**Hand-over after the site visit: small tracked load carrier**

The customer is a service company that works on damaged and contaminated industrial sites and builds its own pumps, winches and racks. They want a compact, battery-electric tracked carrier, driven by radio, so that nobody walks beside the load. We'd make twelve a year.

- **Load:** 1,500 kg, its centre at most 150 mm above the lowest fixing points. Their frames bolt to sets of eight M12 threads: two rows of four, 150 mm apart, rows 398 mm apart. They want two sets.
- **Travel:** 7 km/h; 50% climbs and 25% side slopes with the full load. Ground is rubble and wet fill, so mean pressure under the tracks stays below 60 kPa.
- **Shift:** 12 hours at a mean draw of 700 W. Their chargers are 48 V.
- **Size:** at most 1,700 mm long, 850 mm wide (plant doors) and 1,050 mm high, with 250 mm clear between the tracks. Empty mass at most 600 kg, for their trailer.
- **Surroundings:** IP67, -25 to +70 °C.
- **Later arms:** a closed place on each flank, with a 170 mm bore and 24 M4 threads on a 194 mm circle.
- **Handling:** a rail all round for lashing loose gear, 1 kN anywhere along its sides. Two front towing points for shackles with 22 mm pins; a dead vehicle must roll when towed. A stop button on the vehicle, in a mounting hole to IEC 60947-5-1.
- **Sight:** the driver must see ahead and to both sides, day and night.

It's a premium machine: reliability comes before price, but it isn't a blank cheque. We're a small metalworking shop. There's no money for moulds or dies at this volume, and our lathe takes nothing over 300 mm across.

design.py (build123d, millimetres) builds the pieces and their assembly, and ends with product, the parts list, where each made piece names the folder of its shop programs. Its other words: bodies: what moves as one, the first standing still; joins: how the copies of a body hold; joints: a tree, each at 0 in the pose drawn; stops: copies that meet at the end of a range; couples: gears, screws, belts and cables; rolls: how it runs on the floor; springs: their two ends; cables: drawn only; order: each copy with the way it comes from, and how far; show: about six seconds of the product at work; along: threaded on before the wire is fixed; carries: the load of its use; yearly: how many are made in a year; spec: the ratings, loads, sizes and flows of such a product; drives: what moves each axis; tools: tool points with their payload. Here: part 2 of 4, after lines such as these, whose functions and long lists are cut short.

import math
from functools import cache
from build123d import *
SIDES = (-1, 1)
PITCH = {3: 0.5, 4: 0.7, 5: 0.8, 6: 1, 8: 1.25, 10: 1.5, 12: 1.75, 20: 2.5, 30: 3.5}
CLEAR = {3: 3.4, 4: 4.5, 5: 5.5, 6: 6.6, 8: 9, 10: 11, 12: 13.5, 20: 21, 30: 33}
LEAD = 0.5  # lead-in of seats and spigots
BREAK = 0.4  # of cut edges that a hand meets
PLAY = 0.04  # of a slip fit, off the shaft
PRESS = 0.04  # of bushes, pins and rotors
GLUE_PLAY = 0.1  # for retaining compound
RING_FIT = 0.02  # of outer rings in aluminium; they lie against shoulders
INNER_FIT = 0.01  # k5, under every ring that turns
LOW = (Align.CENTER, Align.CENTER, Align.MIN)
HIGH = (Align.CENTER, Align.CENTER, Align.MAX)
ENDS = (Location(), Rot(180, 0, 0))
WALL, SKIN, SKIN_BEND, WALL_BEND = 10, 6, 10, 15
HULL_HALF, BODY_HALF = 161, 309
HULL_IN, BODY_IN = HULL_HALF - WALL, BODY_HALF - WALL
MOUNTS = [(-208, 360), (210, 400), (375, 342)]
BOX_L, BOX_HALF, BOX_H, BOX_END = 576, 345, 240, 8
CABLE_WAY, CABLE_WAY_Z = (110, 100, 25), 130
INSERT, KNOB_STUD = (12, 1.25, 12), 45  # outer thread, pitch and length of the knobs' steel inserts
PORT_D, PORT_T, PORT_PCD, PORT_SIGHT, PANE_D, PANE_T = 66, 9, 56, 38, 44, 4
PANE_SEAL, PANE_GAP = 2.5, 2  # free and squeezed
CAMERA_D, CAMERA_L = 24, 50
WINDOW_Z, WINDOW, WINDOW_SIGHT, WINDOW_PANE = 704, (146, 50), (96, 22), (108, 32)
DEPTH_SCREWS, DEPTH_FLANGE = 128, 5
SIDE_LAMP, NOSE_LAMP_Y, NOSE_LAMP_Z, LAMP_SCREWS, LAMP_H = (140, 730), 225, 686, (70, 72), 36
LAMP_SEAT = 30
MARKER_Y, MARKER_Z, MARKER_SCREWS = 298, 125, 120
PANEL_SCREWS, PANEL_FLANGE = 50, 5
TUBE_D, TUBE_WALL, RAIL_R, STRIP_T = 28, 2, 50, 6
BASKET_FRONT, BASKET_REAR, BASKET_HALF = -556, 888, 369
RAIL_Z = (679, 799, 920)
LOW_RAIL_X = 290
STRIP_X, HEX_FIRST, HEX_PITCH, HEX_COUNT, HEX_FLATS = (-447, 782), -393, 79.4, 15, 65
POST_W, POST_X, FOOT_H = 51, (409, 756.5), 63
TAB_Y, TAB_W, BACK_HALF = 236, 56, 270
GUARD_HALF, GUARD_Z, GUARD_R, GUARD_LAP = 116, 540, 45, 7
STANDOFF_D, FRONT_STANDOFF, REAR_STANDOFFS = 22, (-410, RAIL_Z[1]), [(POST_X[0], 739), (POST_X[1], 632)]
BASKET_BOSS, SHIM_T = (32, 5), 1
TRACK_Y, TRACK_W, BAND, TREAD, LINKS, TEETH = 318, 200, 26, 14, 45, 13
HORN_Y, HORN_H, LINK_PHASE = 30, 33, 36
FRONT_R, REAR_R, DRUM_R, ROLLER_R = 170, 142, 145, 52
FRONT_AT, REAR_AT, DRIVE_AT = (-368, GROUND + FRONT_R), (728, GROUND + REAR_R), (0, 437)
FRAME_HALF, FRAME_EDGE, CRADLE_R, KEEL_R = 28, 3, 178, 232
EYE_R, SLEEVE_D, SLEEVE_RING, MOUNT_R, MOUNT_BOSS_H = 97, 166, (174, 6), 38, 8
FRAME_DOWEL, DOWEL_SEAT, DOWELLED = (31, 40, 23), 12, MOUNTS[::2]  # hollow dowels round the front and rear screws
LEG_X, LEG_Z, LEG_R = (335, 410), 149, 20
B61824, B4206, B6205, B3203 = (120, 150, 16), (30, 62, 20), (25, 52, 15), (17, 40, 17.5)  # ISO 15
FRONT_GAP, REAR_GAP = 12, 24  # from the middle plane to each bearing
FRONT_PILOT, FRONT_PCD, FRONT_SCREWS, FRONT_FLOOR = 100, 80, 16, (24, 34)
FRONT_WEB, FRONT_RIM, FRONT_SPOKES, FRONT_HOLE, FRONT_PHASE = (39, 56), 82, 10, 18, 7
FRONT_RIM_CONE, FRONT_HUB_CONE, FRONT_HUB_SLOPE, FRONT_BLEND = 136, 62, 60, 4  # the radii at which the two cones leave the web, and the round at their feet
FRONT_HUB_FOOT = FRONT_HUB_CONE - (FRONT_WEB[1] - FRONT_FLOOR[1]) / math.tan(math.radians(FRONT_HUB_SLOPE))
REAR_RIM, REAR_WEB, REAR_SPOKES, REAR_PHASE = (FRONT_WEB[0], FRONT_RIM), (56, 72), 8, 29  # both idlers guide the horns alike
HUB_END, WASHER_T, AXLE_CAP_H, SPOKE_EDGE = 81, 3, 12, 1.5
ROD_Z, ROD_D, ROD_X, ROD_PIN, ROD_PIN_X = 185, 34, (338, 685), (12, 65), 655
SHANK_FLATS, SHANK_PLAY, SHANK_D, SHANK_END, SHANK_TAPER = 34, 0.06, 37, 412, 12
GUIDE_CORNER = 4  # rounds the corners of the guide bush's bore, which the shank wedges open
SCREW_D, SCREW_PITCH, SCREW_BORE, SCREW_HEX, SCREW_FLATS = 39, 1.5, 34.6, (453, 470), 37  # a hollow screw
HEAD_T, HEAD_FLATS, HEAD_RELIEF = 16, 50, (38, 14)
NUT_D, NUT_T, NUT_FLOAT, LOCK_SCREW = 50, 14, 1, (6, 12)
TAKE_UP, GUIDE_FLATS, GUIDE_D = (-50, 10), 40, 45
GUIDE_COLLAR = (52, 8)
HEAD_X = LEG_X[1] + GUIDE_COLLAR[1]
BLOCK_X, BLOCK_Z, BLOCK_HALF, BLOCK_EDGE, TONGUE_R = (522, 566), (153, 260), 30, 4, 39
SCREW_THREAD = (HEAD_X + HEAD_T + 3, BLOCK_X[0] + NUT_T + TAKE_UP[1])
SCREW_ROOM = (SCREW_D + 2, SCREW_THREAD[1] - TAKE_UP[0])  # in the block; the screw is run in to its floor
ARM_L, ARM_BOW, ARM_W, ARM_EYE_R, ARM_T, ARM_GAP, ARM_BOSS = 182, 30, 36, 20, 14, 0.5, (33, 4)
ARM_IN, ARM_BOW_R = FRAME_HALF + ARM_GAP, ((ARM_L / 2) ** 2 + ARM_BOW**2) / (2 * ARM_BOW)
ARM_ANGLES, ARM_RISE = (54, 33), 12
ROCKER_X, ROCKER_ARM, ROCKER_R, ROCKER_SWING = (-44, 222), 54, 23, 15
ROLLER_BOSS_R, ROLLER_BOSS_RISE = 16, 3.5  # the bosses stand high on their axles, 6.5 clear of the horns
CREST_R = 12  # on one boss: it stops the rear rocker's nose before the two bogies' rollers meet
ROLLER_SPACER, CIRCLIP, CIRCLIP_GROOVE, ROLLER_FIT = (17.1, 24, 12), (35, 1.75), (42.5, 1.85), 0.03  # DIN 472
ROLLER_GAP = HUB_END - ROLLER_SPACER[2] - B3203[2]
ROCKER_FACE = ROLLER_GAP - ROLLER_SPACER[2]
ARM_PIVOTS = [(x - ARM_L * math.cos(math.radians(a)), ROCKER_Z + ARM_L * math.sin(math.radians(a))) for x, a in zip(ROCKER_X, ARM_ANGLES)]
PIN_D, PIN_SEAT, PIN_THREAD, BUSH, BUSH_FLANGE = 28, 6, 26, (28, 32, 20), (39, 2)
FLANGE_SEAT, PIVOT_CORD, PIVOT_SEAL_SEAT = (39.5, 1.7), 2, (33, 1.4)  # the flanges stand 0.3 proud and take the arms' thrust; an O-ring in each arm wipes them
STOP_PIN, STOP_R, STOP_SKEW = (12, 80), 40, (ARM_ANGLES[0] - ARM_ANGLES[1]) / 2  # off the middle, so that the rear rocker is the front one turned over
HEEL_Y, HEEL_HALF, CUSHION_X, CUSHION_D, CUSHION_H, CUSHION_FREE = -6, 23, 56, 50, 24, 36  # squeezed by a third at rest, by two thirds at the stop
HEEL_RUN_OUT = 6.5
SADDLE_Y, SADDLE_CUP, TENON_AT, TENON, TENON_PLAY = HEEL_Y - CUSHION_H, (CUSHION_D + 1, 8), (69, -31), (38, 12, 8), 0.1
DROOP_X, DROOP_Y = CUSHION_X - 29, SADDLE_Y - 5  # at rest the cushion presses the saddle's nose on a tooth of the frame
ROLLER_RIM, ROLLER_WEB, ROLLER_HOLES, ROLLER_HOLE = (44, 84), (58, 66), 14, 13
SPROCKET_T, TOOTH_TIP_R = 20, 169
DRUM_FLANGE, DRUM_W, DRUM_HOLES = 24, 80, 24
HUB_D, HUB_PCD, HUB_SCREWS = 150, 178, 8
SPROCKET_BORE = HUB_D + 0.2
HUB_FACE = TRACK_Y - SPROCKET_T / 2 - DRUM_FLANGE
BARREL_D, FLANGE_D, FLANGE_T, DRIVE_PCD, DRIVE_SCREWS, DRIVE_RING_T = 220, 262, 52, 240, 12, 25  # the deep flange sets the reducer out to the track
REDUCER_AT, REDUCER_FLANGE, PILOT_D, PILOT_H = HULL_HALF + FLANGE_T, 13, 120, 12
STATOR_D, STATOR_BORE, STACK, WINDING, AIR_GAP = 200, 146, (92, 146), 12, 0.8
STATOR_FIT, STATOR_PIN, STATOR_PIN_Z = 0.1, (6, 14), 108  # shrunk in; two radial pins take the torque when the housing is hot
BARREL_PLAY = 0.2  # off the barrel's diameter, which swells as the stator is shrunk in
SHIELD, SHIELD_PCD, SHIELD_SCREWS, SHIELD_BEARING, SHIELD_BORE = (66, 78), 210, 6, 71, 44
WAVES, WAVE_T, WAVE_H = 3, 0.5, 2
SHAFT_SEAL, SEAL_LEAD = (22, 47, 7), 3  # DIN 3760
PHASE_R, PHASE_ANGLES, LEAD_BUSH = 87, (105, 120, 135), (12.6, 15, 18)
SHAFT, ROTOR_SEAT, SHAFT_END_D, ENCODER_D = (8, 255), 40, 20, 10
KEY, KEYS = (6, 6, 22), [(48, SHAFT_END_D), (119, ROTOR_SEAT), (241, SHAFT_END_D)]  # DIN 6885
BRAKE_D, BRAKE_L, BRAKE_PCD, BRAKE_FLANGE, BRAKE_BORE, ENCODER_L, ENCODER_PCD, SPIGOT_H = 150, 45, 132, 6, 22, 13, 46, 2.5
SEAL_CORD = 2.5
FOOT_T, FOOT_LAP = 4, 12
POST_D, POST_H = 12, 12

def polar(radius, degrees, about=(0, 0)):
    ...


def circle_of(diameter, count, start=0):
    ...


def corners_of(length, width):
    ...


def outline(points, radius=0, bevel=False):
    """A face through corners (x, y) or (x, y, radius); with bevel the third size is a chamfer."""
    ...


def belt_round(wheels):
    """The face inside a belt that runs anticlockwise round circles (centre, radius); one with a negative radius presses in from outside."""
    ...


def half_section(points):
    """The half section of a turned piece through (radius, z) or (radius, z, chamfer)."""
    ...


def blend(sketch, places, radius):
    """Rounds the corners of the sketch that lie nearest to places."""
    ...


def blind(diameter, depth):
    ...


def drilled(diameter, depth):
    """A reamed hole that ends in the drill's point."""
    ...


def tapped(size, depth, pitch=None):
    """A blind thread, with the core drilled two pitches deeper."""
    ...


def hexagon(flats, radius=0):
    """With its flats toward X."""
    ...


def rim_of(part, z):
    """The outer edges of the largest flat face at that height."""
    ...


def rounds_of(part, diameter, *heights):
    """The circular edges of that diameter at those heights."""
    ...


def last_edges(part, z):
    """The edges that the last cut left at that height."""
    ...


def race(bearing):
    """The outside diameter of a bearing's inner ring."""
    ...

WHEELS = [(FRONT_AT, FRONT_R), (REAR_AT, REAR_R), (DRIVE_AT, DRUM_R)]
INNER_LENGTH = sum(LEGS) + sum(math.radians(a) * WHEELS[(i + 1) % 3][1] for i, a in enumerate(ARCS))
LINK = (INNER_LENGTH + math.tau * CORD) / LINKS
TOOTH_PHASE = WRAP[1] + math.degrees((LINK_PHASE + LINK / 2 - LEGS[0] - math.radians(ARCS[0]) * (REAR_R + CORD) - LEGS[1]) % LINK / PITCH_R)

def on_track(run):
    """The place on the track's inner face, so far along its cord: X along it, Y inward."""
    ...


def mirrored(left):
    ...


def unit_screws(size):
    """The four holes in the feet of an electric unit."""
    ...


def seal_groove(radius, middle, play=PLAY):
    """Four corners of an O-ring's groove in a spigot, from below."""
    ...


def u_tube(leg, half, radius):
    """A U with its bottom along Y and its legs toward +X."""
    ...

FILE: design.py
RAIL_LEG, LOW_RAIL_LEG, GUARD_LEG = (BASKET_REAR - BASKET_FRONT) / 2, BASKET_REAR - LOW_RAIL_X, RAIL_Z[1] - GUARD_LAP - GUARD_Z
UPPER_GAP, LOWER_GAP = RAIL_Z[2] - RAIL_Z[1] - TUBE_D, RAIL_Z[1] - RAIL_Z[0] - TUBE_D


def make_rail_half():
    return u_tube(RAIL_LEG, BASKET_HALF, RAIL_R)


def make_low_rail():
    return u_tube(LOW_RAIL_LEG, BASKET_HALF, RAIL_R)


def make_nose_guard():
    with BuildPart() as guard:
        add(u_tube(GUARD_LEG, GUARD_HALF, GUARD_R))
        with Locations((GUARD_LEG + GUARD_LAP, 0)):
            Cylinder(TUBE_D / 2, 3 * GUARD_HALF, rotation=(90, 0, 0), mode=Mode.SUBTRACT)
    return guard.part


def make_side_strip():
    opening = outline([polar(HEX_FLATS / math.sqrt(3), 60 * i) for i in range(6)], 9)
    with BuildPart() as window:
        for end in ENDS:
            extrude(end * opening, STRIP_T / 2 - BREAK)
            extrude(end * Pos(0, 0, STRIP_T / 2 - BREAK) * opening, BREAK, taper=-45)
    with BuildPart() as strip:
        with Locations((sum(STRIP_X) / 2, 0)):
            Box(STRIP_X[1] - STRIP_X[0], UPPER_GAP, STRIP_T)
        chamfer(strip.edges().filter_by(Axis.Y), BREAK)  # the long edges are welded to the rails
        with Locations(*[(HEX_FIRST + i * HEX_PITCH, 0) for i in range(HEX_COUNT)]):
            add(window.part, mode=Mode.SUBTRACT)
    return strip.part


def basket_plate(width, height, bolt=False):
    with BuildPart() as plate:
        Box(width, height, STRIP_T)
        if bolt:
            Hole(CLEAR[12] / 2)
    return plate.part


def make_front_tab():
    return basket_plate(TAB_W, UPPER_GAP, bolt=True)


def make_back_plate():
    with BuildPart() as plate:
        add(basket_plate(2 * BACK_HALF, UPPER_GAP))
        chamfer(plate.edges().filter_by(Axis.Y), BREAK)  # the long edges are welded to the rails
    return plate.part


def make_post():
    return basket_plate(POST_W, LOWER_GAP)


def make_lashing_post():
    return basket_plate(POST_W, LOWER_GAP, bolt=True)


def make_foot_tab():
    with BuildPart() as tab:
        extrude(outline([(-POST_W / 2, 0), (-POST_W / 2, -FOOT_H, 10), (POST_W / 2, -FOOT_H, 10), (POST_W / 2, 0)]), STRIP_T / 2, both=True)
    return tab.part


def make_short_standoff():
    with BuildPart() as standoff:
        Cylinder(STANDOFF_D / 2, BASKET_HALF - STRIP_T / 2 - BOX_HALF - BASKET_BOSS[1] - SHIM_T, align=LOW)
        Hole(10 / 2)
    return standoff.part


def make_long_standoff():
    with BuildPart() as standoff:
        Cylinder(STANDOFF_D / 2, BASKET_HALF - TUBE_D / 2 - BODY_HALF - SHIM_T, align=LOW)
        with Locations(ENDS[1]):
            tapped(10, 20)
    return standoff.part


# ---------------------------------------------------------------- running gear


ARM_FRAMES = [Pos(*at) * Rot(0, 0, -angle) for at, angle in zip(ARM_PIVOTS, ARM_ANGLES)]


def bearing_seats(bearing, gap, mouth, shoulder):
    """A seat from each face, with the shoulder left between them; at the current locations."""
    Hole(bearing[1] / 2 - shoulder)
    with Locations(*[end * Pos(0, 0, mouth) for end in ENDS]):
        blind(bearing[1] - RING_FIT, mouth - gap)


def bush_seats():
    """A bore with a flange's seat in each face; at the current locations."""
    Hole(BUSH[1] / 2)
    with Locations(*[end * Pos(0, 0, FRAME_HALF) for end in ENDS]):
        blind(*FLANGE_SEAT)


@cache
def make_track_frame_left():
    side = belt_round([
        (MOUNTS[0], MOUNT_R - 2), (FRONT_AT, EYE_R), ((-230, 262), -40), (DRIVE_AT, KEEL_R), ((229, 274), -48), ((LEG_X[0] - 40, 261), -40), ((LEG_X[0] + LEG_R, LEG_Z + LEG_R), LEG_R),
        ((LEG_X[1] - 5, LEG_Z + 5), 5), (MOUNTS[2], LEG_X[1] - MOUNTS[2][0]), (MOUNTS[1], MOUNT_R - 3), (DRIVE_AT, -CRADLE_R),
    ])
    notch = [(DROOP_X, HEEL_Y, 11), (94, HEEL_Y), (94, -40), (DROOP_X, -40)]  # for the front cushion
    tooth = [(-15, -25), (-15, DROOP_Y), (DROOP_X, DROOP_Y, 2), notch[0]]  # the droop stop
    heels = [[*tooth, (94, HEEL_Y, 3), *back, (45, 30), (24, 12)] for back in ([(96, 30)], [(94, 4, 6)])]  # the cushions bear on these; the rear one stands out below the keel
    with BuildSketch() as plate:
        add(side)
        add(ARM_FRAMES[0] * outline(notch), mode=Mode.SUBTRACT)
        blend(plate, [polar(KEEL_R, -120, DRIVE_AT)], 10)
        blend(plate, [(ARM_FRAMES[0] * Pos(DROOP_X, -22)).position], 4)
    with BuildSketch() as core:
        add([plate.sketch, *[arm * outline(heel) for arm, heel in zip(ARM_FRAMES, heels)]])
        blend(core, [*[polar(KEEL_R, angle, DRIVE_AT) for angle in (-111, -57)], *[(arm * Pos(0, DROOP_Y)).position for arm in ARM_FRAMES]], 10.5)
    with BuildSketch() as roots:  # the heels' broken edges run out where the cutter would meet the plate
        offset(plate.sketch, HEEL_RUN_OUT)
        add(core.sketch, mode=Mode.INTERSECT)
    with BuildPart() as web:
        extrude(core.sketch, HEEL_HALF, both=True)
        chamfer([*rim_of(web, HEEL_HALF), *rim_of(web, -HEEL_HALF)], BREAK)
        extrude(roots.sketch, HEEL_HALF, both=True)
    with BuildPart() as frame:
        extrude(plate.sketch, FRAME_HALF, both=True)
        fillet([*rim_of(frame, FRAME_HALF), *rim_of(frame, -FRAME_HALF)], FRAME_EDGE)
        add(web.part)
        with Locations(FRONT_AT):
            Hole(SLEEVE_D / 2)
        with Locations(*ARM_PIVOTS):
            bush_seats()
        with Locations(*MOUNTS):
            Hole(CLEAR[30] / 2)
        with Locations(*[Pos(*at, -FRAME_HALF) * ENDS[1] for at in DOWELLED]):
            drilled(FRAME_DOWEL[1], DOWEL_SEAT)
        leg_face = Plane((LEG_X[1], ROD_Z, 0), x_dir=(0, 0, -1), z_dir=(1, 0, 0))
        extrude(leg_face * hexagon(GUIDE_FLATS), LEG_X[0] - LEG_X[1], mode=Mode.SUBTRACT)  # the guide bush's seat is slotted right through, so its front mouth isn't round
        chamfer(rounds_of(frame, BUSH[1], *[s * (FRAME_HALF - FLANGE_SEAT[1]) for s in SIDES]), LEAD)
    return frame.part


def make_track_frame_right():
    return mirrored(make_track_frame_left())


def make_guide_bush():
    """Steel lining of the leg: its hexagons keep the rear idler upright, and the tension screw bears on its collar; z is the vehicle's x."""
    front, body, collar = ROD_X[0] - 1, GUIDE_D / 2, GUIDE_COLLAR[0] / 2
    with BuildPart() as bush:
        revolve(half_section([(0, front), (body, front, 1), (body, LEG_X[1]), (collar, LEG_X[1]), (collar, HEAD_X, 1), (0, HEAD_X)]), Axis.Z)
        with BuildSketch(Plane.XY.offset(front)):
            Circle(collar)
            add(hexagon(GUIDE_FLATS - GLUE_PLAY), mode=Mode.SUBTRACT)
        extrude(amount=LEG_X[1] - front, mode=Mode.SUBTRACT)
        extrude(hexagon(SHANK_FLATS, GUIDE_CORNER), HEAD_X, mode=Mode.SUBTRACT)
    return bush.part


def make_eye_sleeve():
    """Both seats of the front idler's bearings, bored in one piece; its ends are the raised rings round the eye."""
    body, ring_r, seat, end = (SLEEVE_D - GLUE_PLAY) / 2, SLEEVE_RING[0] / 2, B61824[1] / 2, FRAME_HALF + SLEEVE_RING[1]
    with BuildPart() as sleeve:
        revolve(half_section([(seat, -end, LEAD), (body, -end, 1.5), (body, FRAME_HALF), (ring_r, FRAME_HALF), (ring_r, end, 1.5), (seat, end, LEAD),
                              (seat, FRONT_GAP), (seat - 3.5, FRONT_GAP), (seat - 3.5, -FRONT_GAP), (seat, -FRONT_GAP)]), Axis.Z)
    return sleeve.part


def make_frame_dowel():
    bore, seat, length = FRAME_DOWEL[0] / 2, (FRAME_DOWEL[1] - PLAY) / 2, FRAME_DOWEL[2]
    with BuildPart() as sleeve:
        revolve(half_section([(bore, 0), (seat, 0, 1.5), (seat, length, 1.5), (bore, length)]), Axis.Z)
    return sleeve.part


def make_frame_boss():
    with BuildPart() as boss:
        revolve(half_section([(15.25, 0), (MOUNT_R - 4, 0), (MOUNT_R - 4, 1), (MOUNT_R - 9, 3), (MOUNT_R - 13, MOUNT_BOSS_H), (15.25, MOUNT_BOSS_H, 1)]), Axis.Z)
    return boss.part


def spoke_windows(count, hub_r, rim_r, at_hub, at_rim, corner):
    """The openings between tapered spokes, the first spoke along X."""
    with BuildSketch() as windows:
        Circle(rim_r)
        Circle(hub_r, mode=Mode.SUBTRACT)
        spoke = outline([(hub_r - 5, -at_hub / 2), (rim_r + 1, -at_rim / 2), (rim_r + 1, at_rim / 2), (hub_r - 5, at_hub / 2)])
        with PolarLocations(0, count):
            add(spoke, mode=Mode.SUBTRACT)
        fillet(windows.vertices(), corner)
    return windows.sketch


def make_front_idler_wheel():
    shoulder, face = race(B61824) / 2 - 1, FRONT_GAP + B61824[2]
    section = [(0, FRONT_FLOOR[0]), (FRONT_PILOT / 2 - PLAY, FRONT_FLOOR[0]), (FRONT_PILOT / 2 - PLAY, face), (shoulder, face), (shoulder, FRONT_WEB[0]), (FRONT_R, FRONT_WEB[0]), (FRONT_R, FRONT_RIM),
               (FRONT_R - 8, FRONT_RIM), (FRONT_RIM_CONE, FRONT_WEB[1], FRONT_BLEND), (FRONT_HUB_CONE, FRONT_WEB[1]), (FRONT_HUB_FOOT, FRONT_FLOOR[1], FRONT_BLEND), (0, FRONT_FLOOR[1])]
    with BuildPart() as wheel:
        revolve(Plane.XZ * outline(section), Axis.Z)
        chamfer(rounds_of(wheel, FRONT_PILOT - 2 * PLAY, FRONT_FLOOR[0]), LEAD)
        chamfer(rounds_of(wheel, 2 * FRONT_R, FRONT_WEB[0], FRONT_RIM), BREAK)
        extrude(spoke_windows(FRONT_SPOKES, 71, 132, 9, 20, 6.5), FRONT_RIM, mode=Mode.SUBTRACT)
        chamfer(last_edges(wheel, FRONT_WEB[1]), SPOKE_EDGE)
        with Locations(*[p * Pos(0, 0, FRONT_RIM) for p in circle_of(299, 4 * FRONT_SPOKES, 4.5)]):
            blind(FRONT_HOLE, FRONT_RIM - FRONT_WEB[1] - 3)
        chamfer(wheel.edges(Select.LAST).filter_by(GeomType.BSPLINE), BREAK)
        with Locations(*circle_of(FRONT_PCD, FRONT_SCREWS)):
            Hole(CLEAR[6] / 2)
    return wheel.part


def make_front_hub():
    """Of steel, so that the inner rings stay tight in the cold."""
    seat, end, recess = (B61824[0] + 2 * INNER_FIT) / 2, FRONT_GAP + B61824[2] - 0.3, FRONT_FLOOR[0] - 0.3
    half = [(34, recess), (FRONT_PILOT / 2, recess), (FRONT_PILOT / 2, end, LEAD), (seat, end, 1), (seat, FRONT_GAP), (race(B61824) / 2 - 1, FRONT_GAP)]
    with BuildPart() as hub:
        revolve(half_section([*half, *[(p[0], -p[1], *p[2:]) for p in half[::-1]]]), Axis.Z)
        with Locations(*[way * Pos(0, 0, recess) for way in ENDS]), Locations(*circle_of(FRONT_PCD, FRONT_SCREWS)):
            tapped(6, 17)
    return hub.part


def make_rear_idler_wheel():
    bore, foot, lip = B4206[0] / 2, REAR_GAP + B4206[2], REAR_R - 12
    section = [(bore, foot, LEAD), (race(B4206) / 2, foot), (race(B4206) / 2, foot + 2), (30, foot + 2), (40, REAR_WEB[0]), (lip - 8, REAR_WEB[0]), (lip + 4, REAR_RIM[0]), (REAR_R, REAR_RIM[0], 1),
               (REAR_R, REAR_RIM[1], 1), (lip + 4, REAR_RIM[1]), (lip, REAR_RIM[1] - 5), (lip - 4, REAR_RIM[1] - 5), (lip - 8, REAR_WEB[1]), (40, REAR_WEB[1]), (34, HUB_END), (bore, HUB_END, LEAD)]
    with BuildPart() as wheel:
        revolve(half_section(section), Axis.Z)
        extrude(spoke_windows(REAR_SPOKES, 47, 117, 13, 36, 7), REAR_RIM[1], mode=Mode.SUBTRACT)
        chamfer(last_edges(wheel, REAR_WEB[1]), SPOKE_EDGE)
    return wheel.part


def make_rear_axle():
    """Turns with its two wheels; its collar lies between the bearings."""
    seat, end, face = (B4206[0] + INNER_FIT) / 2, (B4206[0] - INNER_FIT) / 2, REAR_GAP + B4206[2] - 0.5
    half = [(0, HUB_END - 0.5), (end, HUB_END - 0.5, 1), (end, face + 1), (seat, face), (seat, REAR_GAP), (math.floor(race(B4206)) / 2, REAR_GAP)]
    with BuildPart() as shaft:
        revolve(half_section([*half, *[(p[0], -p[1], *p[2:]) for p in half[::-1]]]), Axis.Z)
        with Locations(*[end * Pos(0, 0, HUB_END - 0.5) for end in ENDS]):
            tapped(8, 18)
    return shaft.part


def make_roller_axle():
    """Stands still: its two screws clamp the rocker between the spacers and the bearings' inner rings."""
    with BuildPart() as shaft:
        Cylinder((B3203[0] - 2 * INNER_FIT) / 2, 2 * HUB_END - 1)
        chamfer(shaft.edges().filter_by(GeomType.CIRCLE), 1)
        with Locations(*[end * Pos(0, 0, HUB_END - 0.5) for end in ENDS]):
            tapped(8, 18)
    return shaft.part


def make_idler_block():
    (front, back), (low, high), corner, face = BLOCK_X, BLOCK_Z, 6, REAR_GAP + B4206[2]
    side = belt_round([((front + corner, low + corner), corner), ((REAR_AT[0] - 60, low - 80), -80), (REAR_AT, TONGUE_R), ((back + 22, REAR_AT[1] + TONGUE_R + 23), -22),
                       ((back - corner, high - corner), corner), ((front + corner, high - corner), corner)])
    with BuildPart() as block:
        extrude(side, BLOCK_HALF, both=True)
        with Locations(REAR_AT):  # the boss sets the bearings far enough apart for a skid turn
            Cylinder(TONGUE_R - BLOCK_EDGE - 0.5, 2 * face)
            bearing_seats(B4206, REAR_GAP, face, 3)
        fillet([*rim_of(block, BLOCK_HALF), *rim_of(block, -BLOCK_HALF)], BLOCK_EDGE)
        chamfer(rounds_of(block, B4206[1] - RING_FIT, face, -face), LEAD)
        with Locations(Pos(front, ROD_Z) * Rot(0, -90, 0)):
            blind(NUT_D + NUT_FLOAT, NUT_T)
            blind(SCREW_ROOM[0], SCREW_ROOM[1] - front)
            drilled(ROD_D, ROD_X[1] - front + 1)
        with Locations(Pos(front + NUT_T / 2, ROD_Z) * Rot(-90, 0, 0)):
            blind(LOCK_SCREW[0] + NUT_FLOAT, high - low)
        with Locations(Pos(ROD_PIN_X, ROD_Z) * Rot(90, 0, 0)):
            Hole(ROD_PIN[0] / 2)
    return block.part


def flats(across, start, end):
    """Mills a hexagon between two heights."""
    with BuildSketch(Plane.XY.offset(start), mode=Mode.PRIVATE) as waste:
        Circle(across)
        add(hexagon(across), mode=Mode.SUBTRACT)
    extrude(waste.sketch, end - start, mode=Mode.SUBTRACT)


def make_tension_rod():
    """Carries the rear idler in bending, so it is plain, ground and 45 HRC: a hexagonal shank, a slender taper and a round; z is the vehicle's x.

    6,400 N on the idler gives 510 MPa at the taper's foot, against a yield of 1,250; a skid turn adds +-190.
    """
    r, shank = (ROD_D - GLUE_PLAY) / 2, SHANK_D / 2
    with BuildPart() as rod:
        revolve(half_section([(0, ROD_X[0]), (shank, ROD_X[0], 1.5), (shank, SHANK_END), (r, SHANK_END + SHANK_TAPER), (r, ROD_X[1], 1.5), (0, ROD_X[1])]), Axis.Z)
        flats(SHANK_FLATS - SHANK_PLAY, ROD_X[0], SHANK_END + SHANK_TAPER)
        with Locations(Pos(0, 0, ROD_PIN_X) * Rot(90, 0, 0)):
            Hole(ROD_PIN[0] / 2)
    return rod.part

def make_tension_screw():
    """M39 x 1.5, loose on the rod. It only pushes, between the guide bush's collar and the floating nut; z is the vehicle's x."""
    r, bore, corner, relief, back = SCREW_D / 2, SCREW_BORE / 2, 28, HEAD_RELIEF[0] / 2, HEAD_X + HEAD_T
    section = [(relief, HEAD_X), (relief + 3, HEAD_X), (corner, HEAD_X + 3), (corner, back, 2), (r, back), (r, SCREW_THREAD[1], 0.8), (bore, SCREW_THREAD[1]),
               (bore, HEAD_X + HEAD_RELIEF[1]), (relief, HEAD_X + HEAD_RELIEF[1] - 6)]
    with BuildPart() as screw:
        revolve(half_section(section), Axis.Z)
        flats(HEAD_FLATS, HEAD_X, back)
        flats(SCREW_FLATS, *SCREW_HEX)
    return screw.part


def make_tension_nut():
    """Floats in the block's mouth, so that the rod's bending doesn't reach the thread. Its set screw keys it there and locks the tension screw."""
    with BuildPart() as nut:
        revolve(half_section([(SCREW_D / 2, 0), (NUT_D / 2, 0, LEAD), (NUT_D / 2, NUT_T, 1.5), (SCREW_D / 2, NUT_T)]), Axis.Z)
        with Locations(Pos(0, 0, NUT_T / 2) * Rot(-90, 0, 0)):
            blind(LOCK_SCREW[0], NUT_D)
    return nut.part


def arm_band(width, start=0.0, end=1.0):
    """A band along the arm's bow, between two fractions of its length."""
    centre, half = (ARM_L / 2, ARM_BOW_R - ARM_BOW), math.degrees(math.asin(ARM_L / 2 / ARM_BOW_R))
    with BuildSketch() as band:
        with BuildLine():
            inner, outer = [CenterArc(centre, ARM_BOW_R + s * width / 2, -90 - half + 2 * half * start, 2 * half * (end - start)) for s in SIDES]
            Line(inner @ 0, outer @ 0)
            Line(inner @ 1, outer @ 1)
        make_face()
    return band.sketch


@cache
def make_bogie_arm_left():
    eyes = [(0, 0), (ARM_L, 0)]
    tail = belt_round([((0, 0), ARM_EYE_R), ((STOP_R, -0.5), -STOP_PIN[0] / 2 - 0.5), ((STOP_R + 6.5, 9.5), 4)])  # takes the rocker's stop pin, behind the rollers
    with BuildPart() as arm:
        with BuildSketch() as side:
            add(arm_band(ARM_W))
            with Locations(*eyes):
                Circle(ARM_EYE_R)
            fillet(side.vertices().filter_by(lambda v: any(abs(math.dist((v.X, v.Y), e) - ARM_EYE_R) < 1e-3 for e in eyes) and abs(v.Y) > 1e-3), 30)
            add(Pos(ARM_L, 0) * Rot(0, 0, ARM_ANGLES[0] - 90 - STOP_SKEW + ROCKER_SWING) * tail)
            blend(side, [polar(ARM_EYE_R, -72, eyes[1])], 6.5)
        extrude(amount=ARM_T)
        chamfer(rim_of(arm, ARM_T), 1.5)
        with BuildSketch(Plane.XY.offset(ARM_T)) as panel:
            add(arm_band(20, 0.14, 0.82))
            fillet(panel.vertices(), 4.5)
        extrude(amount=-1.5, mode=Mode.SUBTRACT)
        with Locations(*[(*e, ARM_T) for e in eyes]):
            Cylinder(ARM_BOSS[0] / 2, ARM_BOSS[1], align=LOW)
        chamfer(rounds_of(arm, ARM_BOSS[0], ARM_T + ARM_BOSS[1]), 1.5)
        with Locations(*[Pos(*e) * ENDS[1] for e in eyes]):
            CounterBoreHole(CLEAR[20] / 2, PIN_D / 2, PIN_SEAT)
            blind(*PIVOT_SEAL_SEAT)
        with BuildSketch(Plane((*TENON_AT, 0))):  # for the saddle
            SlotOverall(*TENON[:2])
        extrude(amount=TENON[2], mode=Mode.SUBTRACT)
    return arm.part


def make_bogie_arm_right():
    return mirrored(make_bogie_arm_left())


def make_saddle():
    """Cups the cushion; its tenons sit in the middle of both arms. Its nose is the droop stop, its sloping back the bump stop."""
    rise, top, base, half = math.radians(ARM_RISE), SADDLE_Y + SADDLE_CUP[1], SADDLE_Y - 14, ARM_IN - 0.1
    front, back, knee = DROOP_X, CUSHION_X + 36, (HEEL_Y - top * math.cos(rise)) / math.sin(rise)
    with BuildPart() as saddle:
        extrude(outline([(front, top, 2), (front, base + 9, 2), (CUSHION_X, base), (back, base, 3), (back, top - (back - knee) * math.tan(rise)), (knee, top)]), half, both=True)
        with BuildSketch(Plane((*TENON_AT, 0))):
            SlotOverall(TENON[0] - TENON_PLAY, TENON[1] - TENON_PLAY)
        extrude(amount=half + TENON[2] - 0.4, both=True)
        with Locations(Pos(CUSHION_X, top) * Rot(-90, 0, 0)):
            blind(*SADDLE_CUP)
            Hole(8 / 2)
    return saddle.part


def make_pivot_pin():
    half = ARM_IN + PIN_SEAT
    with BuildPart() as pin:
        Cylinder((PIN_D - PLAY) / 2, 2 * half)
        chamfer(pin.edges().filter_by(GeomType.CIRCLE), LEAD)
        Hole((20 - PITCH[20]) / 2)
        with Locations(*[end * Pos(0, 0, half) for end in ENDS]):
            blind(20, PIN_THREAD)
    return pin.part


ROCKER_AXLES = [(s * ROCKER_ARM, -ROCKER_ARM) for s in SIDES]
ROLLER_BOSSES = [(x, y + ROLLER_BOSS_RISE) for x, y in ROCKER_AXLES]
STOP_AT = polar(STOP_R, -90 - STOP_SKEW)
# The centre of the rear arms' bow, seen from the turned rocker with its nose right up; the crest then touches their underside.
BOW_AT = polar(ARM_BOW_R, math.degrees(math.acos(ARM_L / 2 / ARM_BOW_R)) + ARM_ANGLES[1] - ROCKER_SWING)
CREST_X = ROCKER_ARM + ROLLER_BOSS_R - CREST_R
CREST_AT = (CREST_X, BOW_AT[1] - math.sqrt((ARM_BOW_R + ARM_W / 2 + CREST_R) ** 2 - (CREST_X - BOW_AT[0]) ** 2))


def nose_up(arm_angle):
    """The front rocker's angle at which its plain boss meets the underside of the arms."""
    reach, touch = math.hypot(*ROLLER_BOSSES[0]), ARM_BOW_R + ARM_W / 2 + ROLLER_BOSS_R
    opening = math.acos((ARM_BOW_R**2 + reach**2 - touch**2) / (2 * ARM_BOW_R * reach))
    return round(math.degrees(math.atan2(ARM_BOW_R - ARM_BOW, -ARM_L / 2) + opening - math.atan2(*ROLLER_BOSSES[0][::-1]) - math.tau) - arm_angle, 1)


def make_rocker():
    r, top, crest, under = ROCKER_R, ROLLER_BOSSES[0][1] + ROLLER_BOSS_R, CREST_AT[1] + CREST_R, -ROCKER_ARM - 5
    with BuildSketch() as bosses:
        add(belt_round([(ROLLER_BOSSES[1], ROLLER_BOSS_R), (CREST_AT, CREST_R)]))
        with Locations(ROLLER_BOSSES[0]):
            Circle(ROLLER_BOSS_R)
    with BuildPart() as rocker:
        with BuildSketch() as side:
            add(outline([(r, 0), (r, crest, 9), (CREST_X, crest), (CREST_X, under), (-ROCKER_ARM, under), (-ROCKER_ARM, top), (-r, top, 9), (-r, 0)]))
            Circle(r)
            add(bosses.sketch)
            blend(side, [(s * (ROCKER_ARM - ROLLER_BOSS_R), under) for s in SIDES], 12)
        extrude(amount=FRAME_HALF, both=True)
        extrude(bosses.sketch, ROCKER_FACE, both=True)
        with Locations(*ROCKER_AXLES):
            Hole(B3203[0] / 2)
        bush_seats()
        with Locations(STOP_AT):
            Hole((STOP_PIN[0] - PRESS) / 2)
        chamfer([*rounds_of(rocker, B3203[0], ROCKER_FACE, -ROCKER_FACE), *rounds_of(rocker, BUSH[1], *[s * (FRAME_HALF - FLANGE_SEAT[1]) for s in SIDES])], LEAD)
    return rocker.part


def make_roller():
    """Its bearing lies under the tread, between a shoulder and a circlip"""
    gap, seat, clip, lip, hub, end = ROLLER_SPACER[1] / 2 + 1, (B3203[1] - ROLLER_FIT) / 2, ROLLER_GAP + B3203[2], ROLLER_R - 5, 27, HUB_END - 1
    outside = [(hub, ROLLER_RIM[0]), (hub, ROLLER_WEB[0]), (lip, ROLLER_WEB[0]), (lip, ROLLER_RIM[0]), (ROLLER_R, ROLLER_RIM[0], 1), (ROLLER_R, ROLLER_RIM[1], 1), (lip, ROLLER_RIM[1]),
               (lip, ROLLER_WEB[1]), (hub, ROLLER_WEB[1]), (hub, end, 1)]
    inside = [(seat, end, LEAD), (seat, clip + CIRCLIP_GROOVE[1]), (CIRCLIP_GROOVE[0] / 2, clip + CIRCLIP_GROOVE[1]), (CIRCLIP_GROOVE[0] / 2, clip), (seat, clip), (seat, ROLLER_GAP),
              (seat - 2.5, ROLLER_GAP), (seat - 2.5, ROLLER_GAP - 1), (gap, ROLLER_GAP - 1), (gap, ROLLER_RIM[0])]
    with BuildPart() as roller:
        revolve(half_section([*outside, *inside]), Axis.Z)
        with Locations(*circle_of(76, ROLLER_HOLES)):
            Hole(ROLLER_HOLE / 2)
    return roller.part


FLUTES, FLUTE_D = circle_of(33, 14), 5


def make_axle_cap():
    with BuildPart() as cap:
        revolve(half_section([(4.25, 0), (15.5, 0), (15.5, 5), (8, AXLE_CAP_H), (4.25, AXLE_CAP_H)]), Axis.Z)
        with Locations(*FLUTES):
            Hole(FLUTE_D / 2)
    return cap.part


# ---------------------------------------------------------------- drive


def make_sprocket():
    """The track's links lie on its root circle, level with the drums."""
    tooth = outline([(DRUM_R - 5, -15), (TOOTH_TIP_R, -7, 4), (TOOTH_TIP_R, 7, 4), (DRUM_R - 5, 15)])
    with BuildPart() as sprocket:
        with BuildSketch() as side:
            Circle(DRUM_R)
            with PolarLocations(0, TEETH, TOOTH_PHASE):
                add(tooth)
            blend(side, [polar(DRUM_R, TOOTH_PHASE + 360 * i / TEETH + s * 5.5) for i in range(TEETH) for s in SIDES], 2.5)
        extrude(amount=SPROCKET_T / 2, both=True)
        Hole(SPROCKET_BORE / 2)
        with Locations(*circle_of(HUB_PCD, HUB_SCREWS)):
            Hole(CLEAR[10] / 2)
        with Locations(*circle_of(240, TEETH, TOOTH_PHASE)):
            Hole(24 / 2)
    return sprocket.part


def make_drum():
    bore, dish, back, neck = SPROCKET_BORE / 2, 103, 30, DRUM_R - HORN_H - 4  # the horns pass over the neck
    section = [(bore, 0, 1), (neck, 0, 1), (neck, back), (DRUM_R, back, 1), (DRUM_R, DRUM_W, 1), (DRUM_R - 6, DRUM_W), (dish + 9, back + 5), (dish, back + 5, 1), (dish, DRUM_FLANGE), (bore, DRUM_FLANGE, 1)]
    with BuildPart() as drum:
        revolve(half_section(section), Axis.Z)
        with Locations(*circle_of(HUB_PCD, HUB_SCREWS)):
            Hole(CLEAR[10] / 2)
        with Locations(*circle_of(252, DRUM_HOLES, 7.5)):
            Hole(23 / 2)
    return drum.part


BARREL_SEAL, PILOT_SEAL = HULL_IN - 8, REDUCER_AT + PILOT_H / 2 - 0.5  # the barrel seals in the drive ring, inboard of the screws
FRONT_BEARING, SEAL_FOOT = REDUCER_AT - 12, REDUCER_AT + PILOT_H - SHAFT_SEAL[2]  # the housing is hollow up to a 12 mm end wall
SEAL_LAND = (FRONT_BEARING + B6205[2] + 1, SEAL_FOOT + SHAFT_SEAL[2] + 1)  # hardened and plunge-ground; the bearing passes over it with room
STATOR_PINS = [Rot(0, 0, turn) * Pos(BARREL_D / 2 - 0.5, 0, STATOR_PIN_Z) * Rot(0, 90, 0) for turn in (0, 180)]


def make_motor_housing():
    barrel, top = (BARREL_D - BARREL_PLAY) / 2, REDUCER_AT + PILOT_H
    section = [(STATOR_D / 2, SHIELD[1], 1), (barrel, SHIELD[1], 1), *seal_groove(BARREL_D / 2, BARREL_SEAL, BARREL_PLAY / 2), (barrel, HULL_HALF), (FLANGE_D / 2, HULL_HALF), (FLANGE_D / 2, REDUCER_AT, 1),
               (PILOT_D / 2 - PLAY, REDUCER_AT), *seal_groove(PILOT_D / 2, PILOT_SEAL), (PILOT_D / 2 - PLAY, top, 1), (SHAFT_SEAL[1] / 2, top, LEAD), (SHAFT_SEAL[1] / 2, SEAL_FOOT), (22, SEAL_FOOT),
               (22, FRONT_BEARING + B6205[2]), (B6205[1] / 2, FRONT_BEARING + B6205[2]), (B6205[1] / 2, FRONT_BEARING, LEAD),
               (STATOR_D / 2 - 3, FRONT_BEARING), (STATOR_D / 2 - 3, STACK[1]), (STATOR_D / 2, STACK[1])]
    with BuildPart() as housing:
        revolve(half_section(section), Axis.Z)
        with Locations(*circle_of(DRIVE_PCD, DRIVE_SCREWS, 15)):
            Hole(CLEAR[10] / 2)
        with Locations(*[p * Pos(0, 0, SHIELD[1]) * Rot(180, 0, 0) for p in circle_of(SHIELD_PCD, SHIELD_SCREWS, 30)]):
            tapped(5, 11)
        with Locations(*STATOR_PINS):
            Cylinder(STATOR_PIN[0] / 2, 2 * STATOR_PIN[1], mode=Mode.SUBTRACT)
    return housing.part


LEAD_HOLES = [Pos(*polar(PHASE_R, a)) for angle in PHASE_ANGLES for a in (angle, 180 - angle)]


def make_end_shield():
    pilot, seat, top = STATOR_D / 2 - PLAY, B6205[1] / 2, SHIELD_BEARING + B6205[2]
    section = [(SHIELD_BORE / 2, SHIELD[0]), (BARREL_D / 2 - 0.5, SHIELD[0], LEAD), (BARREL_D / 2 - 0.5, SHIELD[1]), (pilot, SHIELD[1]), (pilot, SHIELD[1] + 3, LEAD), (95, SHIELD[1] + 3), (95, SHIELD[1]),
               (seat + 9, SHIELD[1]), (seat + 9, top), (seat, top, LEAD), (seat, SHIELD_BEARING - WAVE_H), (SHIELD_BORE / 2, SHIELD_BEARING - WAVE_H)]
    with BuildPart() as shield:
        revolve(half_section(section), Axis.Z)
        with Locations(*circle_of(SHIELD_PCD, SHIELD_SCREWS, 30)):
            Hole(CLEAR[5] / 2)
        with Locations(*circle_of(BRAKE_PCD, 3, 30)):
            Hole(6 / 2)
        with Locations(*LEAD_HOLES):
            Hole(LEAD_BUSH[1] / 2)
    return shield.part


def make_rotor_shaft():
    seat, end, land, rear = (B6205[0] + INNER_FIT) / 2, (SHAFT_END_D - PLAY) / 2, 16, SHIELD_BEARING + B6205[2]
    rotor, tail, brake = (ROTOR_SEAT + PRESS) / 2, (ENCODER_D - PLAY) / 2, SHIELD[0] - BRAKE_L + SPIGOT_H + 1
    section = [(0, SHAFT[0]), (tail, SHAFT[0], LEAD), (tail, brake), (end, brake, LEAD), (end, SHIELD[0] - 1), (seat, SHIELD[0] - 1, LEAD), (seat, rear), (land, rear), (land, STACK[0]), (rotor, STACK[0], 1),
               (rotor, STACK[1]), (rotor + 3, STACK[1]), (rotor + 3, STACK[1] + 5), (land, STACK[1] + 5), (land, FRONT_BEARING), (seat, FRONT_BEARING), (seat, SEAL_LAND[0], LEAD),
               (SHAFT_SEAL[0] / 2, SEAL_LAND[0]), (SHAFT_SEAL[0] / 2, SEAL_LAND[1]), (end, SEAL_LAND[1] + SEAL_LEAD), (end, SHAFT[1], 1), (0, SHAFT[1])]
    with BuildPart() as shaft:
        revolve(half_section(section), Axis.Z)
        for place in KEY_PLACES:
            with BuildSketch(Plane(place)):
                SlotOverall(KEY[2], KEY[0])
            extrude(amount=KEY[1], mode=Mode.SUBTRACT)
    return shaft.part


KEY_PLACES = [Location(Plane((0, d / 2 - 3.5, z), x_dir=(0, 0, 1), z_dir=(0, 1, 0))) for z, d in KEYS]


# ---------------------------------------------------------------- bought pieces


def ring(bore, outside, height, foot=0):
    with BuildPart() as piece:
        with Locations((0, 0, foot)):
            Cylinder(outside / 2, height, align=LOW)
        Hole(bore / 2)
    return piece.part


def make_bush():
    """z is from the middle plane of frame or rocker."""
    bore, seat, flange, under = BUSH[0] / 2, (BUSH[1] + PRESS) / 2, BUSH_FLANGE[0] / 2, FRAME_HALF - FLANGE_SEAT[1]
    face = under + BUSH_FLANGE[1]
    with BuildPart() as bush:
        revolve(half_section([(bore, face - BUSH[2]), (seat, face - BUSH[2], LEAD), (seat, under), (flange, under), (flange, face), (bore, face)]), Axis.Z)
    return bush.part


def make_shaft_seal():
    """Its lip is drawn 0.2 into the shaft."""
    lip, seat, top = SHAFT_SEAL[0] / 2 - 0.2, (SHAFT_SEAL[1] + PRESS) / 2, SHAFT_SEAL[2]
    with BuildPart() as seal:
        revolve(half_section([(lip + 1, 0), (seat, 0, LEAD), (seat, top), (seat - 2, top), (seat - 2, 2), (lip + 3, 2), (lip + 3, top - 1), (lip + 1, top - 1), (lip, top - 2)]), Axis.Z)
    return seal.part


def make_wave_spring():
    """Its crests are drawn 0.2 into the bearing's outer ring."""
    rise = (WAVE_H + 0.2 - WAVE_T) / 2
    rims = [Spline([(*polar(d / 2, a), rise * (1 - math.cos(math.radians(WAVES * a)))) for a in range(0, 360, 15)], periodic=True) for d in (SHIELD_BORE + 1, B6205[1] - 0.5)]
    with BuildPart() as spring:
        extrude(Face.make_surface_from_curves(*rims), WAVE_T, dir=(0, 0, 1))
    return spring.part


def inner_ring(bearing):
    with BuildPart() as inner:
        add(ring(bearing[0], race(bearing), bearing[2]))
        add(Pos(0, 0, bearing[2] / 2 - 2) * ring(race(bearing) - 3, race(bearing), 4), mode=Mode.SUBTRACT)
    return inner.part


def outer_ring(bearing):
    with BuildPart() as outer:
        add(ring(race(bearing) + 0.5, bearing[1], bearing[2]))
        add(Pos(0, 0, bearing[2] / 2 - 1.75) * ring(race(bearing) - 2.5, race(bearing) + 1, 3.5))
    return outer.part


def o_ring(bore, cord=SEAL_CORD):
    with BuildPart() as seal:
        Torus((bore + cord) / 2, cord / 2)
    return seal.part


HEADS = {3: (5.5, 3, 2.5), 4: (7, 4, 3), 5: (8.5, 5, 4), 6: (10, 6, 5), 8: (13, 8, 6), 10: (16, 10, 8), 20: (30, 11, 14), 30: (45, 17.5, 22)}  # ISO 4762; M20 with the low head of DIN 7984, M30 with that of DIN 6912


def cap_screw(size, length):
    across_head, high, key = HEADS[size]
    with BuildPart() as screw:
        revolve(half_section([(0, -length), (size / 2, -length, min(0.6, size * 0.12)), (size / 2, 0), (across_head / 2, 0), (across_head / 2, high, high / 10), (0, high)]), Axis.Z)
        with BuildSketch(Plane.XY.offset(high)):
            RegularPolygon(key / 2, 6, major_radius=False)
        extrude(amount=-0.55 * high, mode=Mode.SUBTRACT)
    return screw.part


def make_axle_screw():
    """ISO 7380 M8 x 30."""
    with BuildPart() as screw:
        revolve(half_section([(0, -30), (4, -30, 0.6), (4, 0), (7, 0), (7, 0.7), (6.35, 1.8), (3.1, 4.4), (0, 4.4)]), Axis.Z)
        with BuildSketch(Plane.XY.offset(4.4)):
            RegularPolygon(2.5, 6, major_radius=False)
        extrude(amount=-2.6, mode=Mode.SUBTRACT)
    return screw.part


def dowel(diameter, length):
    with BuildPart() as pin:
        Cylinder(diameter / 2, length, align=LOW)
        chamfer(pin.edges().filter_by(GeomType.CIRCLE), diameter / 10)
    return pin.part


def make_rod_pin():
    """ISO 8752, as it sits."""
    with BuildPart() as pin:
        add(dowel(ROD_PIN[0] + PRESS, ROD_PIN[1]))
        Hole(ROD_PIN[0] / 2 - 2.5)
    return pin.part


def make_lock_screw():
    """ISO 4026."""
    size, length = LOCK_SCREW
    with BuildPart() as screw:
        revolve(half_section([(0, -length), (size / 2, -length, 0.6), (size / 2, 0), (0, 0)]), Axis.Z)
        extrude(hexagon(size / 2), -4.5, mode=Mode.SUBTRACT)
    return screw.part


def make_circlip():
    """DIN 472, as it sits."""
    with BuildPart() as clip:
        add(ring(CIRCLIP[0], CIRCLIP_GROOVE[0], CIRCLIP[1]))
        Box(CIRCLIP_GROOVE[0], 8, CIRCLIP[1], align=(Align.MIN, Align.CENTER, Align.MIN), mode=Mode.SUBTRACT)
    return clip.part


def gland(size, cable):
    """Its seal is drawn closed on the cable."""
    with BuildPart() as body:
        revolve(half_section([(cable / 2, -8), (size / 2, -8, 0.6), (size / 2, 0), (size / 2 + 3, 0), (size / 2 + 3, size + 6, 3), (cable / 2, size + 6)]), Axis.Z)
        flats(size + 4, 0, size + 6)
    return body.part


def make_lead_bush():
    bore, seat, flange = (d / 2 for d in LEAD_BUSH)
    with BuildPart() as bush:
        revolve(half_section([(bore, -1.5), (flange, -1.5), (flange, 0), (seat + PRESS / 2, 0), (seat + PRESS / 2, SHIELD[1] - SHIELD[0], LEAD), (bore, SHIELD[1] - SHIELD[0])]), Axis.Z)
    return bush.part


def make_cable_grommet():
    """Split rubber entry that grips each cable, with one hole left open for air."""
    length, height, corner = CABLE_WAY
    with BuildPart() as grommet:
        with BuildSketch():
            RectangleRounded(*CABLE_WAY)
        extrude(amount=BOX_END / 2, both=True)
        with BuildSketch(*[Plane(end * up(BOX_END / 2)) for end in ENDS]):
            RectangleRounded(length + 8, height + 8, corner + 4)
        extrude(amount=3)
        with Locations((length / 2 - 8, 0)):
            Hole(6 / 2)
        for run in CABLES:
            points = [(GROMMET.inverse() * Pos(*at)).position for _, at, _ in run["through"]]
            for a, b in zip(points, points[1:]):
                if a.Z * b.Z < 0:
                    with Locations(Plane(a + (b - a) * a.Z / (a.Z - b.Z), z_dir=b - a)):
                        Cylinder(run["d"] / 2, 5 * BOX_END, mode=Mode.SUBTRACT)
    return grommet.part


def hex_nut(size, flats, height):
    with BuildPart() as nut:
        revolve(half_section([(size / 2, 0), (flats * 0.58, 0, flats * 0.06), (flats * 0.58, height, flats * 0.06), (size / 2, height)]), Axis.Z)
        with BuildSketch():
            RegularPolygon(flats / 2, 6, major_radius=False)
        extrude(amount=height, mode=Mode.INTERSECT)
    return nut.part


def make_lashing_bolt():
    """ISO 4017 M12 x 20."""
    with BuildPart() as bolt:
        add(hex_nut(8, 18, 7.5))
        revolve(half_section([(0, -20), (6, -20, 0.6), (6, 7), (0, 7)]), Axis.Z)
    return bolt.part


def make_cushion():
    """Drawn as fitted: squeezed from CUSHION_FREE, and 0.5 into the heel."""
    top = CUSHION_H + 0.5
    with BuildPart() as cushion:
        revolve(half_section([(0, -10), (4, -10), (4, 0), (CUSHION_D / 2, 0), (CUSHION_D / 2, SADDLE_CUP[1]), (HEEL_HALF - 1, top, 2), (0, top)]), Axis.Z)
    return cushion.part


def make_key():
    with BuildPart() as key:
        with BuildSketch():
            SlotOverall(KEY[2], KEY[0])
        extrude(amount=KEY[1])
    return key.part


def keyway(diameter, foot, length):
    with Locations((0, 0, foot)):
        Box(KEY[0], diameter / 2 + 2.8, length, align=(Align.CENTER, Align.MIN, Align.MIN), mode=Mode.SUBTRACT)


def make_track():
    edge = TRACK_W / 2
    block = [(-10, edge), (10, edge), (11, 58), (21, 44), (21, 15), (-15, 15), (-11, 58)]
    with BuildSketch() as band:
        add(belt_round([(centre, radius + BAND) for centre, radius in WHEELS]))
        add(belt_round(WHEELS), mode=Mode.SUBTRACT)
    with BuildPart() as horn:
        for height, length, width in ((-4, 33, 14), (HORN_H, 6, 10)):
            with BuildSketch(Plane.XZ.offset(-height)):
                Rectangle(length, width)
        loft(ruled=True)
    with BuildPart() as tread:
        extrude(Plane.XZ.offset(BAND - 4) * outline(block), TREAD + 4)
    with BuildPart() as track:
        extrude(band.sketch, edge, both=True)
        links = [LINK_PHASE + i * LINK for i in range(LINKS)]
        add([on_track(run) * Pos(0, 0, s * HORN_Y) * horn.part for run in links for s in SIDES]
            + [on_track(run - s * LINK / 4) * Rot(0, 90 - 90 * s, 0) * tread.part for run in links for s in SIDES])
        with Locations(*[on_track(run + LINK / 2) * Pos(0, -BAND / 2) for run in links]):
            Box(32, BAND + 6, SPROCKET_T + 6, mode=Mode.SUBTRACT)
        Box(INNER_LENGTH, TREAD, 2 * TRACK_W, align=(Align.CENTER, Align.MAX, Align.CENTER), mode=Mode.SUBTRACT)  # the tread flattens on the floor
    return track.part


SPINDLE_STEP, SPINDLE_END = REDUCER_AT + 31, REDUCER_AT + 89


def make_reducer_spindle():
    top = REDUCER_AT + REDUCER_FLANGE
    with BuildPart() as spindle:
        revolve(half_section([(PILOT_D / 2, REDUCER_AT, LEAD), (FLANGE_D / 2, REDUCER_AT), (FLANGE_D / 2, top, 1), (86, top), (86, SPINDLE_STEP), (55, SPINDLE_STEP), (55, SPINDLE_END), (20.1, SPINDLE_END),
                              (20.1, REDUCER_AT + PILOT_H + 1), (PILOT_D / 2, REDUCER_AT + PILOT_H + 1)]), Axis.Z)
        with Locations(*circle_of(DRIVE_PCD, DRIVE_SCREWS, 15)):
            Hole(CLEAR[10] / 2)
    return spindle.part


def make_reducer_hub():
    pilot, end = HUB_D / 2, HUB_FACE + 72
    with BuildPart() as hub:
        revolve(half_section([(55.05, SPINDLE_STEP + 0.1), (86, SPINDLE_STEP + 0.1), (86, HUB_FACE - 16), (102, HUB_FACE - 16), (102, HUB_FACE), (pilot, HUB_FACE), (pilot, end, 1.5), (65, end), (63, end - 2), (0, end - 2),
                              (0, end - 12), (20.1, end - 12), (20.1, SPINDLE_END + 0.1), (55.05, SPINDLE_END + 0.1)]), Axis.Z)
        with Locations(*circle_of(HUB_PCD, HUB_SCREWS)):
            Hole(10 / 2)
        with Locations(*[(*polar(50, a), end - 2) for a in (-38, -138)]):  # oil plugs
            Cylinder(10, 1, align=LOW)
    return hub.part


def make_reducer_sun():
    foot = SEAL_LAND[1] + SEAL_LEAD + 0.5
    with BuildPart() as sun:
        with Locations((0, 0, foot)):
            Cylinder(20, HUB_FACE + 59.9 - foot, align=LOW)
            Cylinder(SHAFT_END_D / 2, SHAFT[1] - foot, align=LOW, mode=Mode.SUBTRACT)
        keyway(SHAFT_END_D, foot, SHAFT[1] - foot)
    return sun.part


def make_stator():
    inside, outside, low, high = STATOR_BORE / 2, (STATOR_D + STATOR_FIT) / 2, *STACK
    with BuildPart() as stator:
        revolve(half_section([(inside, low), (inside + 3, low), (inside + 3, low - WINDING, 3), (outside - 6, low - WINDING, 2), (outside - 6, low), (outside, low), (outside, high), (outside - 6, high),
                              (outside - 6, high + WINDING, 2), (inside + 3, high + WINDING, 3), (inside + 3, high), (inside, high)]), Axis.Z)
        with Locations(*STATOR_PINS):  # drilled through the housing
            blind(STATOR_PIN[0], STATOR_PIN[1] + 0.5)
    return stator.part


def make_rotor():
    outside, low, high = STATOR_BORE / 2 - AIR_GAP, *STACK
    with BuildPart() as rotor:
        revolve(half_section([(ROTOR_SEAT / 2, low), (30, low), (30, low + 20), (58, low + 20), (58, low), (outside, low), (outside, high), (58, high), (58, high - 20), (30, high - 20), (30, high), (ROTOR_SEAT / 2, high)]), Axis.Z)
        keyway(ROTOR_SEAT, low, high - low)
    return rotor.part


BRAKE_BACK, BRAKE_FACE = SHIELD[0] - BRAKE_L, SHIELD[0] - BRAKE_FLANGE


def make_brake_body():
    """Closed by its own steel friction flange, whose spigot centres it in the end shield."""
    bore, spigot, top, armature = BRAKE_BORE / 2, (SHIELD_BORE - PLAY) / 2, SHIELD[0] + SPIGOT_H, BRAKE_FACE - 10.2
    with BuildPart() as body:
        revolve(half_section([(bore, BRAKE_BACK), (BRAKE_D / 2, BRAKE_BACK, 2), (BRAKE_D / 2, SHIELD[0]), (spigot, SHIELD[0]), (spigot, top, LEAD), (14, top), (14, BRAKE_FACE), (58, BRAKE_FACE),
                              (58, armature), (19, armature), (19, 36), (bore, 36)]), Axis.Z)
        with Locations(*circle_of(BRAKE_PCD, 3, 30)):
            Hole(CLEAR[6] / 2)
        with Locations(*[p * Pos(0, 0, BRAKE_BACK) * ENDS[1] for p in circle_of(ENCODER_PCD, 2)]):
            blind(3, 9)
    return body.part


def make_brake_disc():
    with BuildPart() as disc:
        revolve(half_section([(SHAFT_END_D / 2, 36.1), (18, 36.1), (18, BRAKE_FACE - 10), (57, BRAKE_FACE - 10), (57, BRAKE_FACE - 0.2), (SHAFT_END_D / 2, BRAKE_FACE - 0.2)]), Axis.Z)
        keyway(SHAFT_END_D, 36, 30)
    return disc.part


def make_encoder_body():
    """Its spigot centres it in the brake."""
    bore, spigot, top = 8.4, (BRAKE_BORE - PLAY) / 2, BRAKE_BACK + SPIGOT_H
    with BuildPart() as body:
        revolve(half_section([(bore, BRAKE_BACK - ENCODER_L), (19, BRAKE_BACK - ENCODER_L), (19, BRAKE_BACK - 4), (28, BRAKE_BACK - 4), (28, BRAKE_BACK), (spigot, BRAKE_BACK), (spigot, top, LEAD), (bore, top)]), Axis.Z)
        with Locations(*circle_of(ENCODER_PCD, 2)):
            Hole(CLEAR[3] / 2)
    return body.part


def make_encoder_hub():
    return ring(ENCODER_D, 16, ENCODER_L, BRAKE_BACK - ENCODER_L)


LENS = (82, 84, 34)


def make_lamp_body():
    with BuildPart() as lamp:
        for length, width, corner, height in ((152, 56, 12, 20), (138, 80, 20, 26), (122, 92, 26, 31)):
            with BuildSketch():
                RectangleRounded(length, width, corner)
            extrude(amount=height)
            fillet(rim_of(lamp, height), 3)
        with Locations(*[(s * x, 0, 12) for s in SIDES for x in (54, 62)]):  # between the cooling ribs
            Box(3, 104, LAMP_H, align=LOW, mode=Mode.SUBTRACT)
        with BuildSketch():
            RectangleRounded(104, 104, 36)
        extrude(amount=LAMP_H)
        fillet(rim_of(lamp, LAMP_H), 2)
        with BuildSketch(Plane.XY.offset(LAMP_H)):
            RectangleRounded(*LENS)
        extrude(amount=-6, mode=Mode.SUBTRACT)
        chamfer(lamp.edges(Select.LAST).group_by(Axis.Z)[-1], 2)
        with Locations(*[p * Pos(0, 0, LAMP_H) for p in corners_of(*LAMP_SCREWS)]):
            CounterBoreHole(CLEAR[4] / 2, 7.5 / 2, LAMP_H - LAMP_SEAT)
    return lamp.part


def make_lamp_lens():
    with BuildPart() as lens:
        with BuildSketch(Plane.XY.offset(LAMP_H - 6)):
            RectangleRounded(*LENS)
        extrude(amount=4)
    return lens.part


def make_marker_base():
    with BuildPart() as base:
        with BuildSketch():
            RectangleRounded(70, 100, 10)
        extrude(amount=15)
        with BuildSketch():  # ears
            SlotCenterToCenter(MARKER_SCREWS, 20, rotation=90)
        extrude(amount=PANEL_FLANGE)
        with Locations(*circle_of(MARKER_SCREWS, 2, 90)):
            Hole(CLEAR[5] / 2)
    return base.part


def make_marker_lens():
    with BuildPart() as lens:
        with BuildSketch(Plane.XY.offset(15)):
            RectangleRounded(70, 100, 10)
        extrude(amount=9)
        fillet(rim_of(lens, 24), 5)
    return lens.part


def make_camera():
    with BuildPart() as camera:
        revolve(half_section([(0, -CAMERA_L), (15, -CAMERA_L, 2), (15, -WALL), (CAMERA_D / 2, -WALL), (CAMERA_D / 2, 0), (8, 0), (7, -2), (0, -2)]), Axis.Z)
    return camera.part


def make_depth_camera():
    with BuildPart() as camera:
        Box(112, 28, 26, align=HIGH)
        Box(DEPTH_SCREWS + 12, 20, DEPTH_FLANGE, align=HIGH)
        with Locations(*circle_of(DEPTH_SCREWS, 2)):
            Hole(CLEAR[4] / 2)
    return camera.part


def make_port_pane():
    with BuildPart() as pane:
        Cylinder(PANE_D / 2, PANE_T, align=LOW)
    return pane.part


def make_window_pane():
    with BuildPart() as pane:
        with BuildSketch():
            RectangleRounded(*WINDOW_PANE, 5)
        extrude(amount=PANE_T)
    return pane.part


def make_window_seal():
    with BuildPart() as seal:
        with BuildSketch():
            RectangleRounded(*WINDOW_PANE, 5)
            RectangleRounded(*WINDOW_SIGHT, 5, mode=Mode.SUBTRACT)
        extrude(amount=PANE_SEAL)
    return seal.part


def make_star_knob():
    with BuildPart() as knob:
        revolve(half_section([(0, -KNOB_STUD), (4, -KNOB_STUD), (4, 0), (10, 0), (10, 6), (20, 6, 2), (20, 27, 1), (15, 27), (13, 23), (0, 23)]), Axis.Z)
        with Locations(*[p * Pos(0, 0, 28) for p in circle_of(44, 8)]):
            blind(10, 23)
    return knob.part


def make_tube_plug():
    with BuildPart() as plug:
        revolve(half_section([(0, -12), (TUBE_D / 2 - TUBE_WALL + 0.1, -12, 1), (TUBE_D / 2 - TUBE_WALL + 0.1, 0), (TUBE_D / 2, 0), (TUBE_D / 2, 3, 1), (0, 3)]), Axis.Z)
    return plug.part

def electric_unit(size, posts, screw=4):
    with BuildPart() as unit:
        Box(*size, align=LOW)
        fillet(unit.edges().filter_by(Axis.Z), 5)
        Box(size[0] + 2 * FOOT_LAP, size[1], FOOT_T, align=LOW)
        with Locations(*unit_screws(size)):
            Hole(CLEAR[screw] / 2)
        for x, y, *poles in posts.values():
            with Locations((x, y, size[2])):
                Box(6 + 1.5 * poles[0], 10, POST_H, align=LOW) if poles else Cylinder(POST_D / 2, POST_H, align=LOW)
    return unit.part
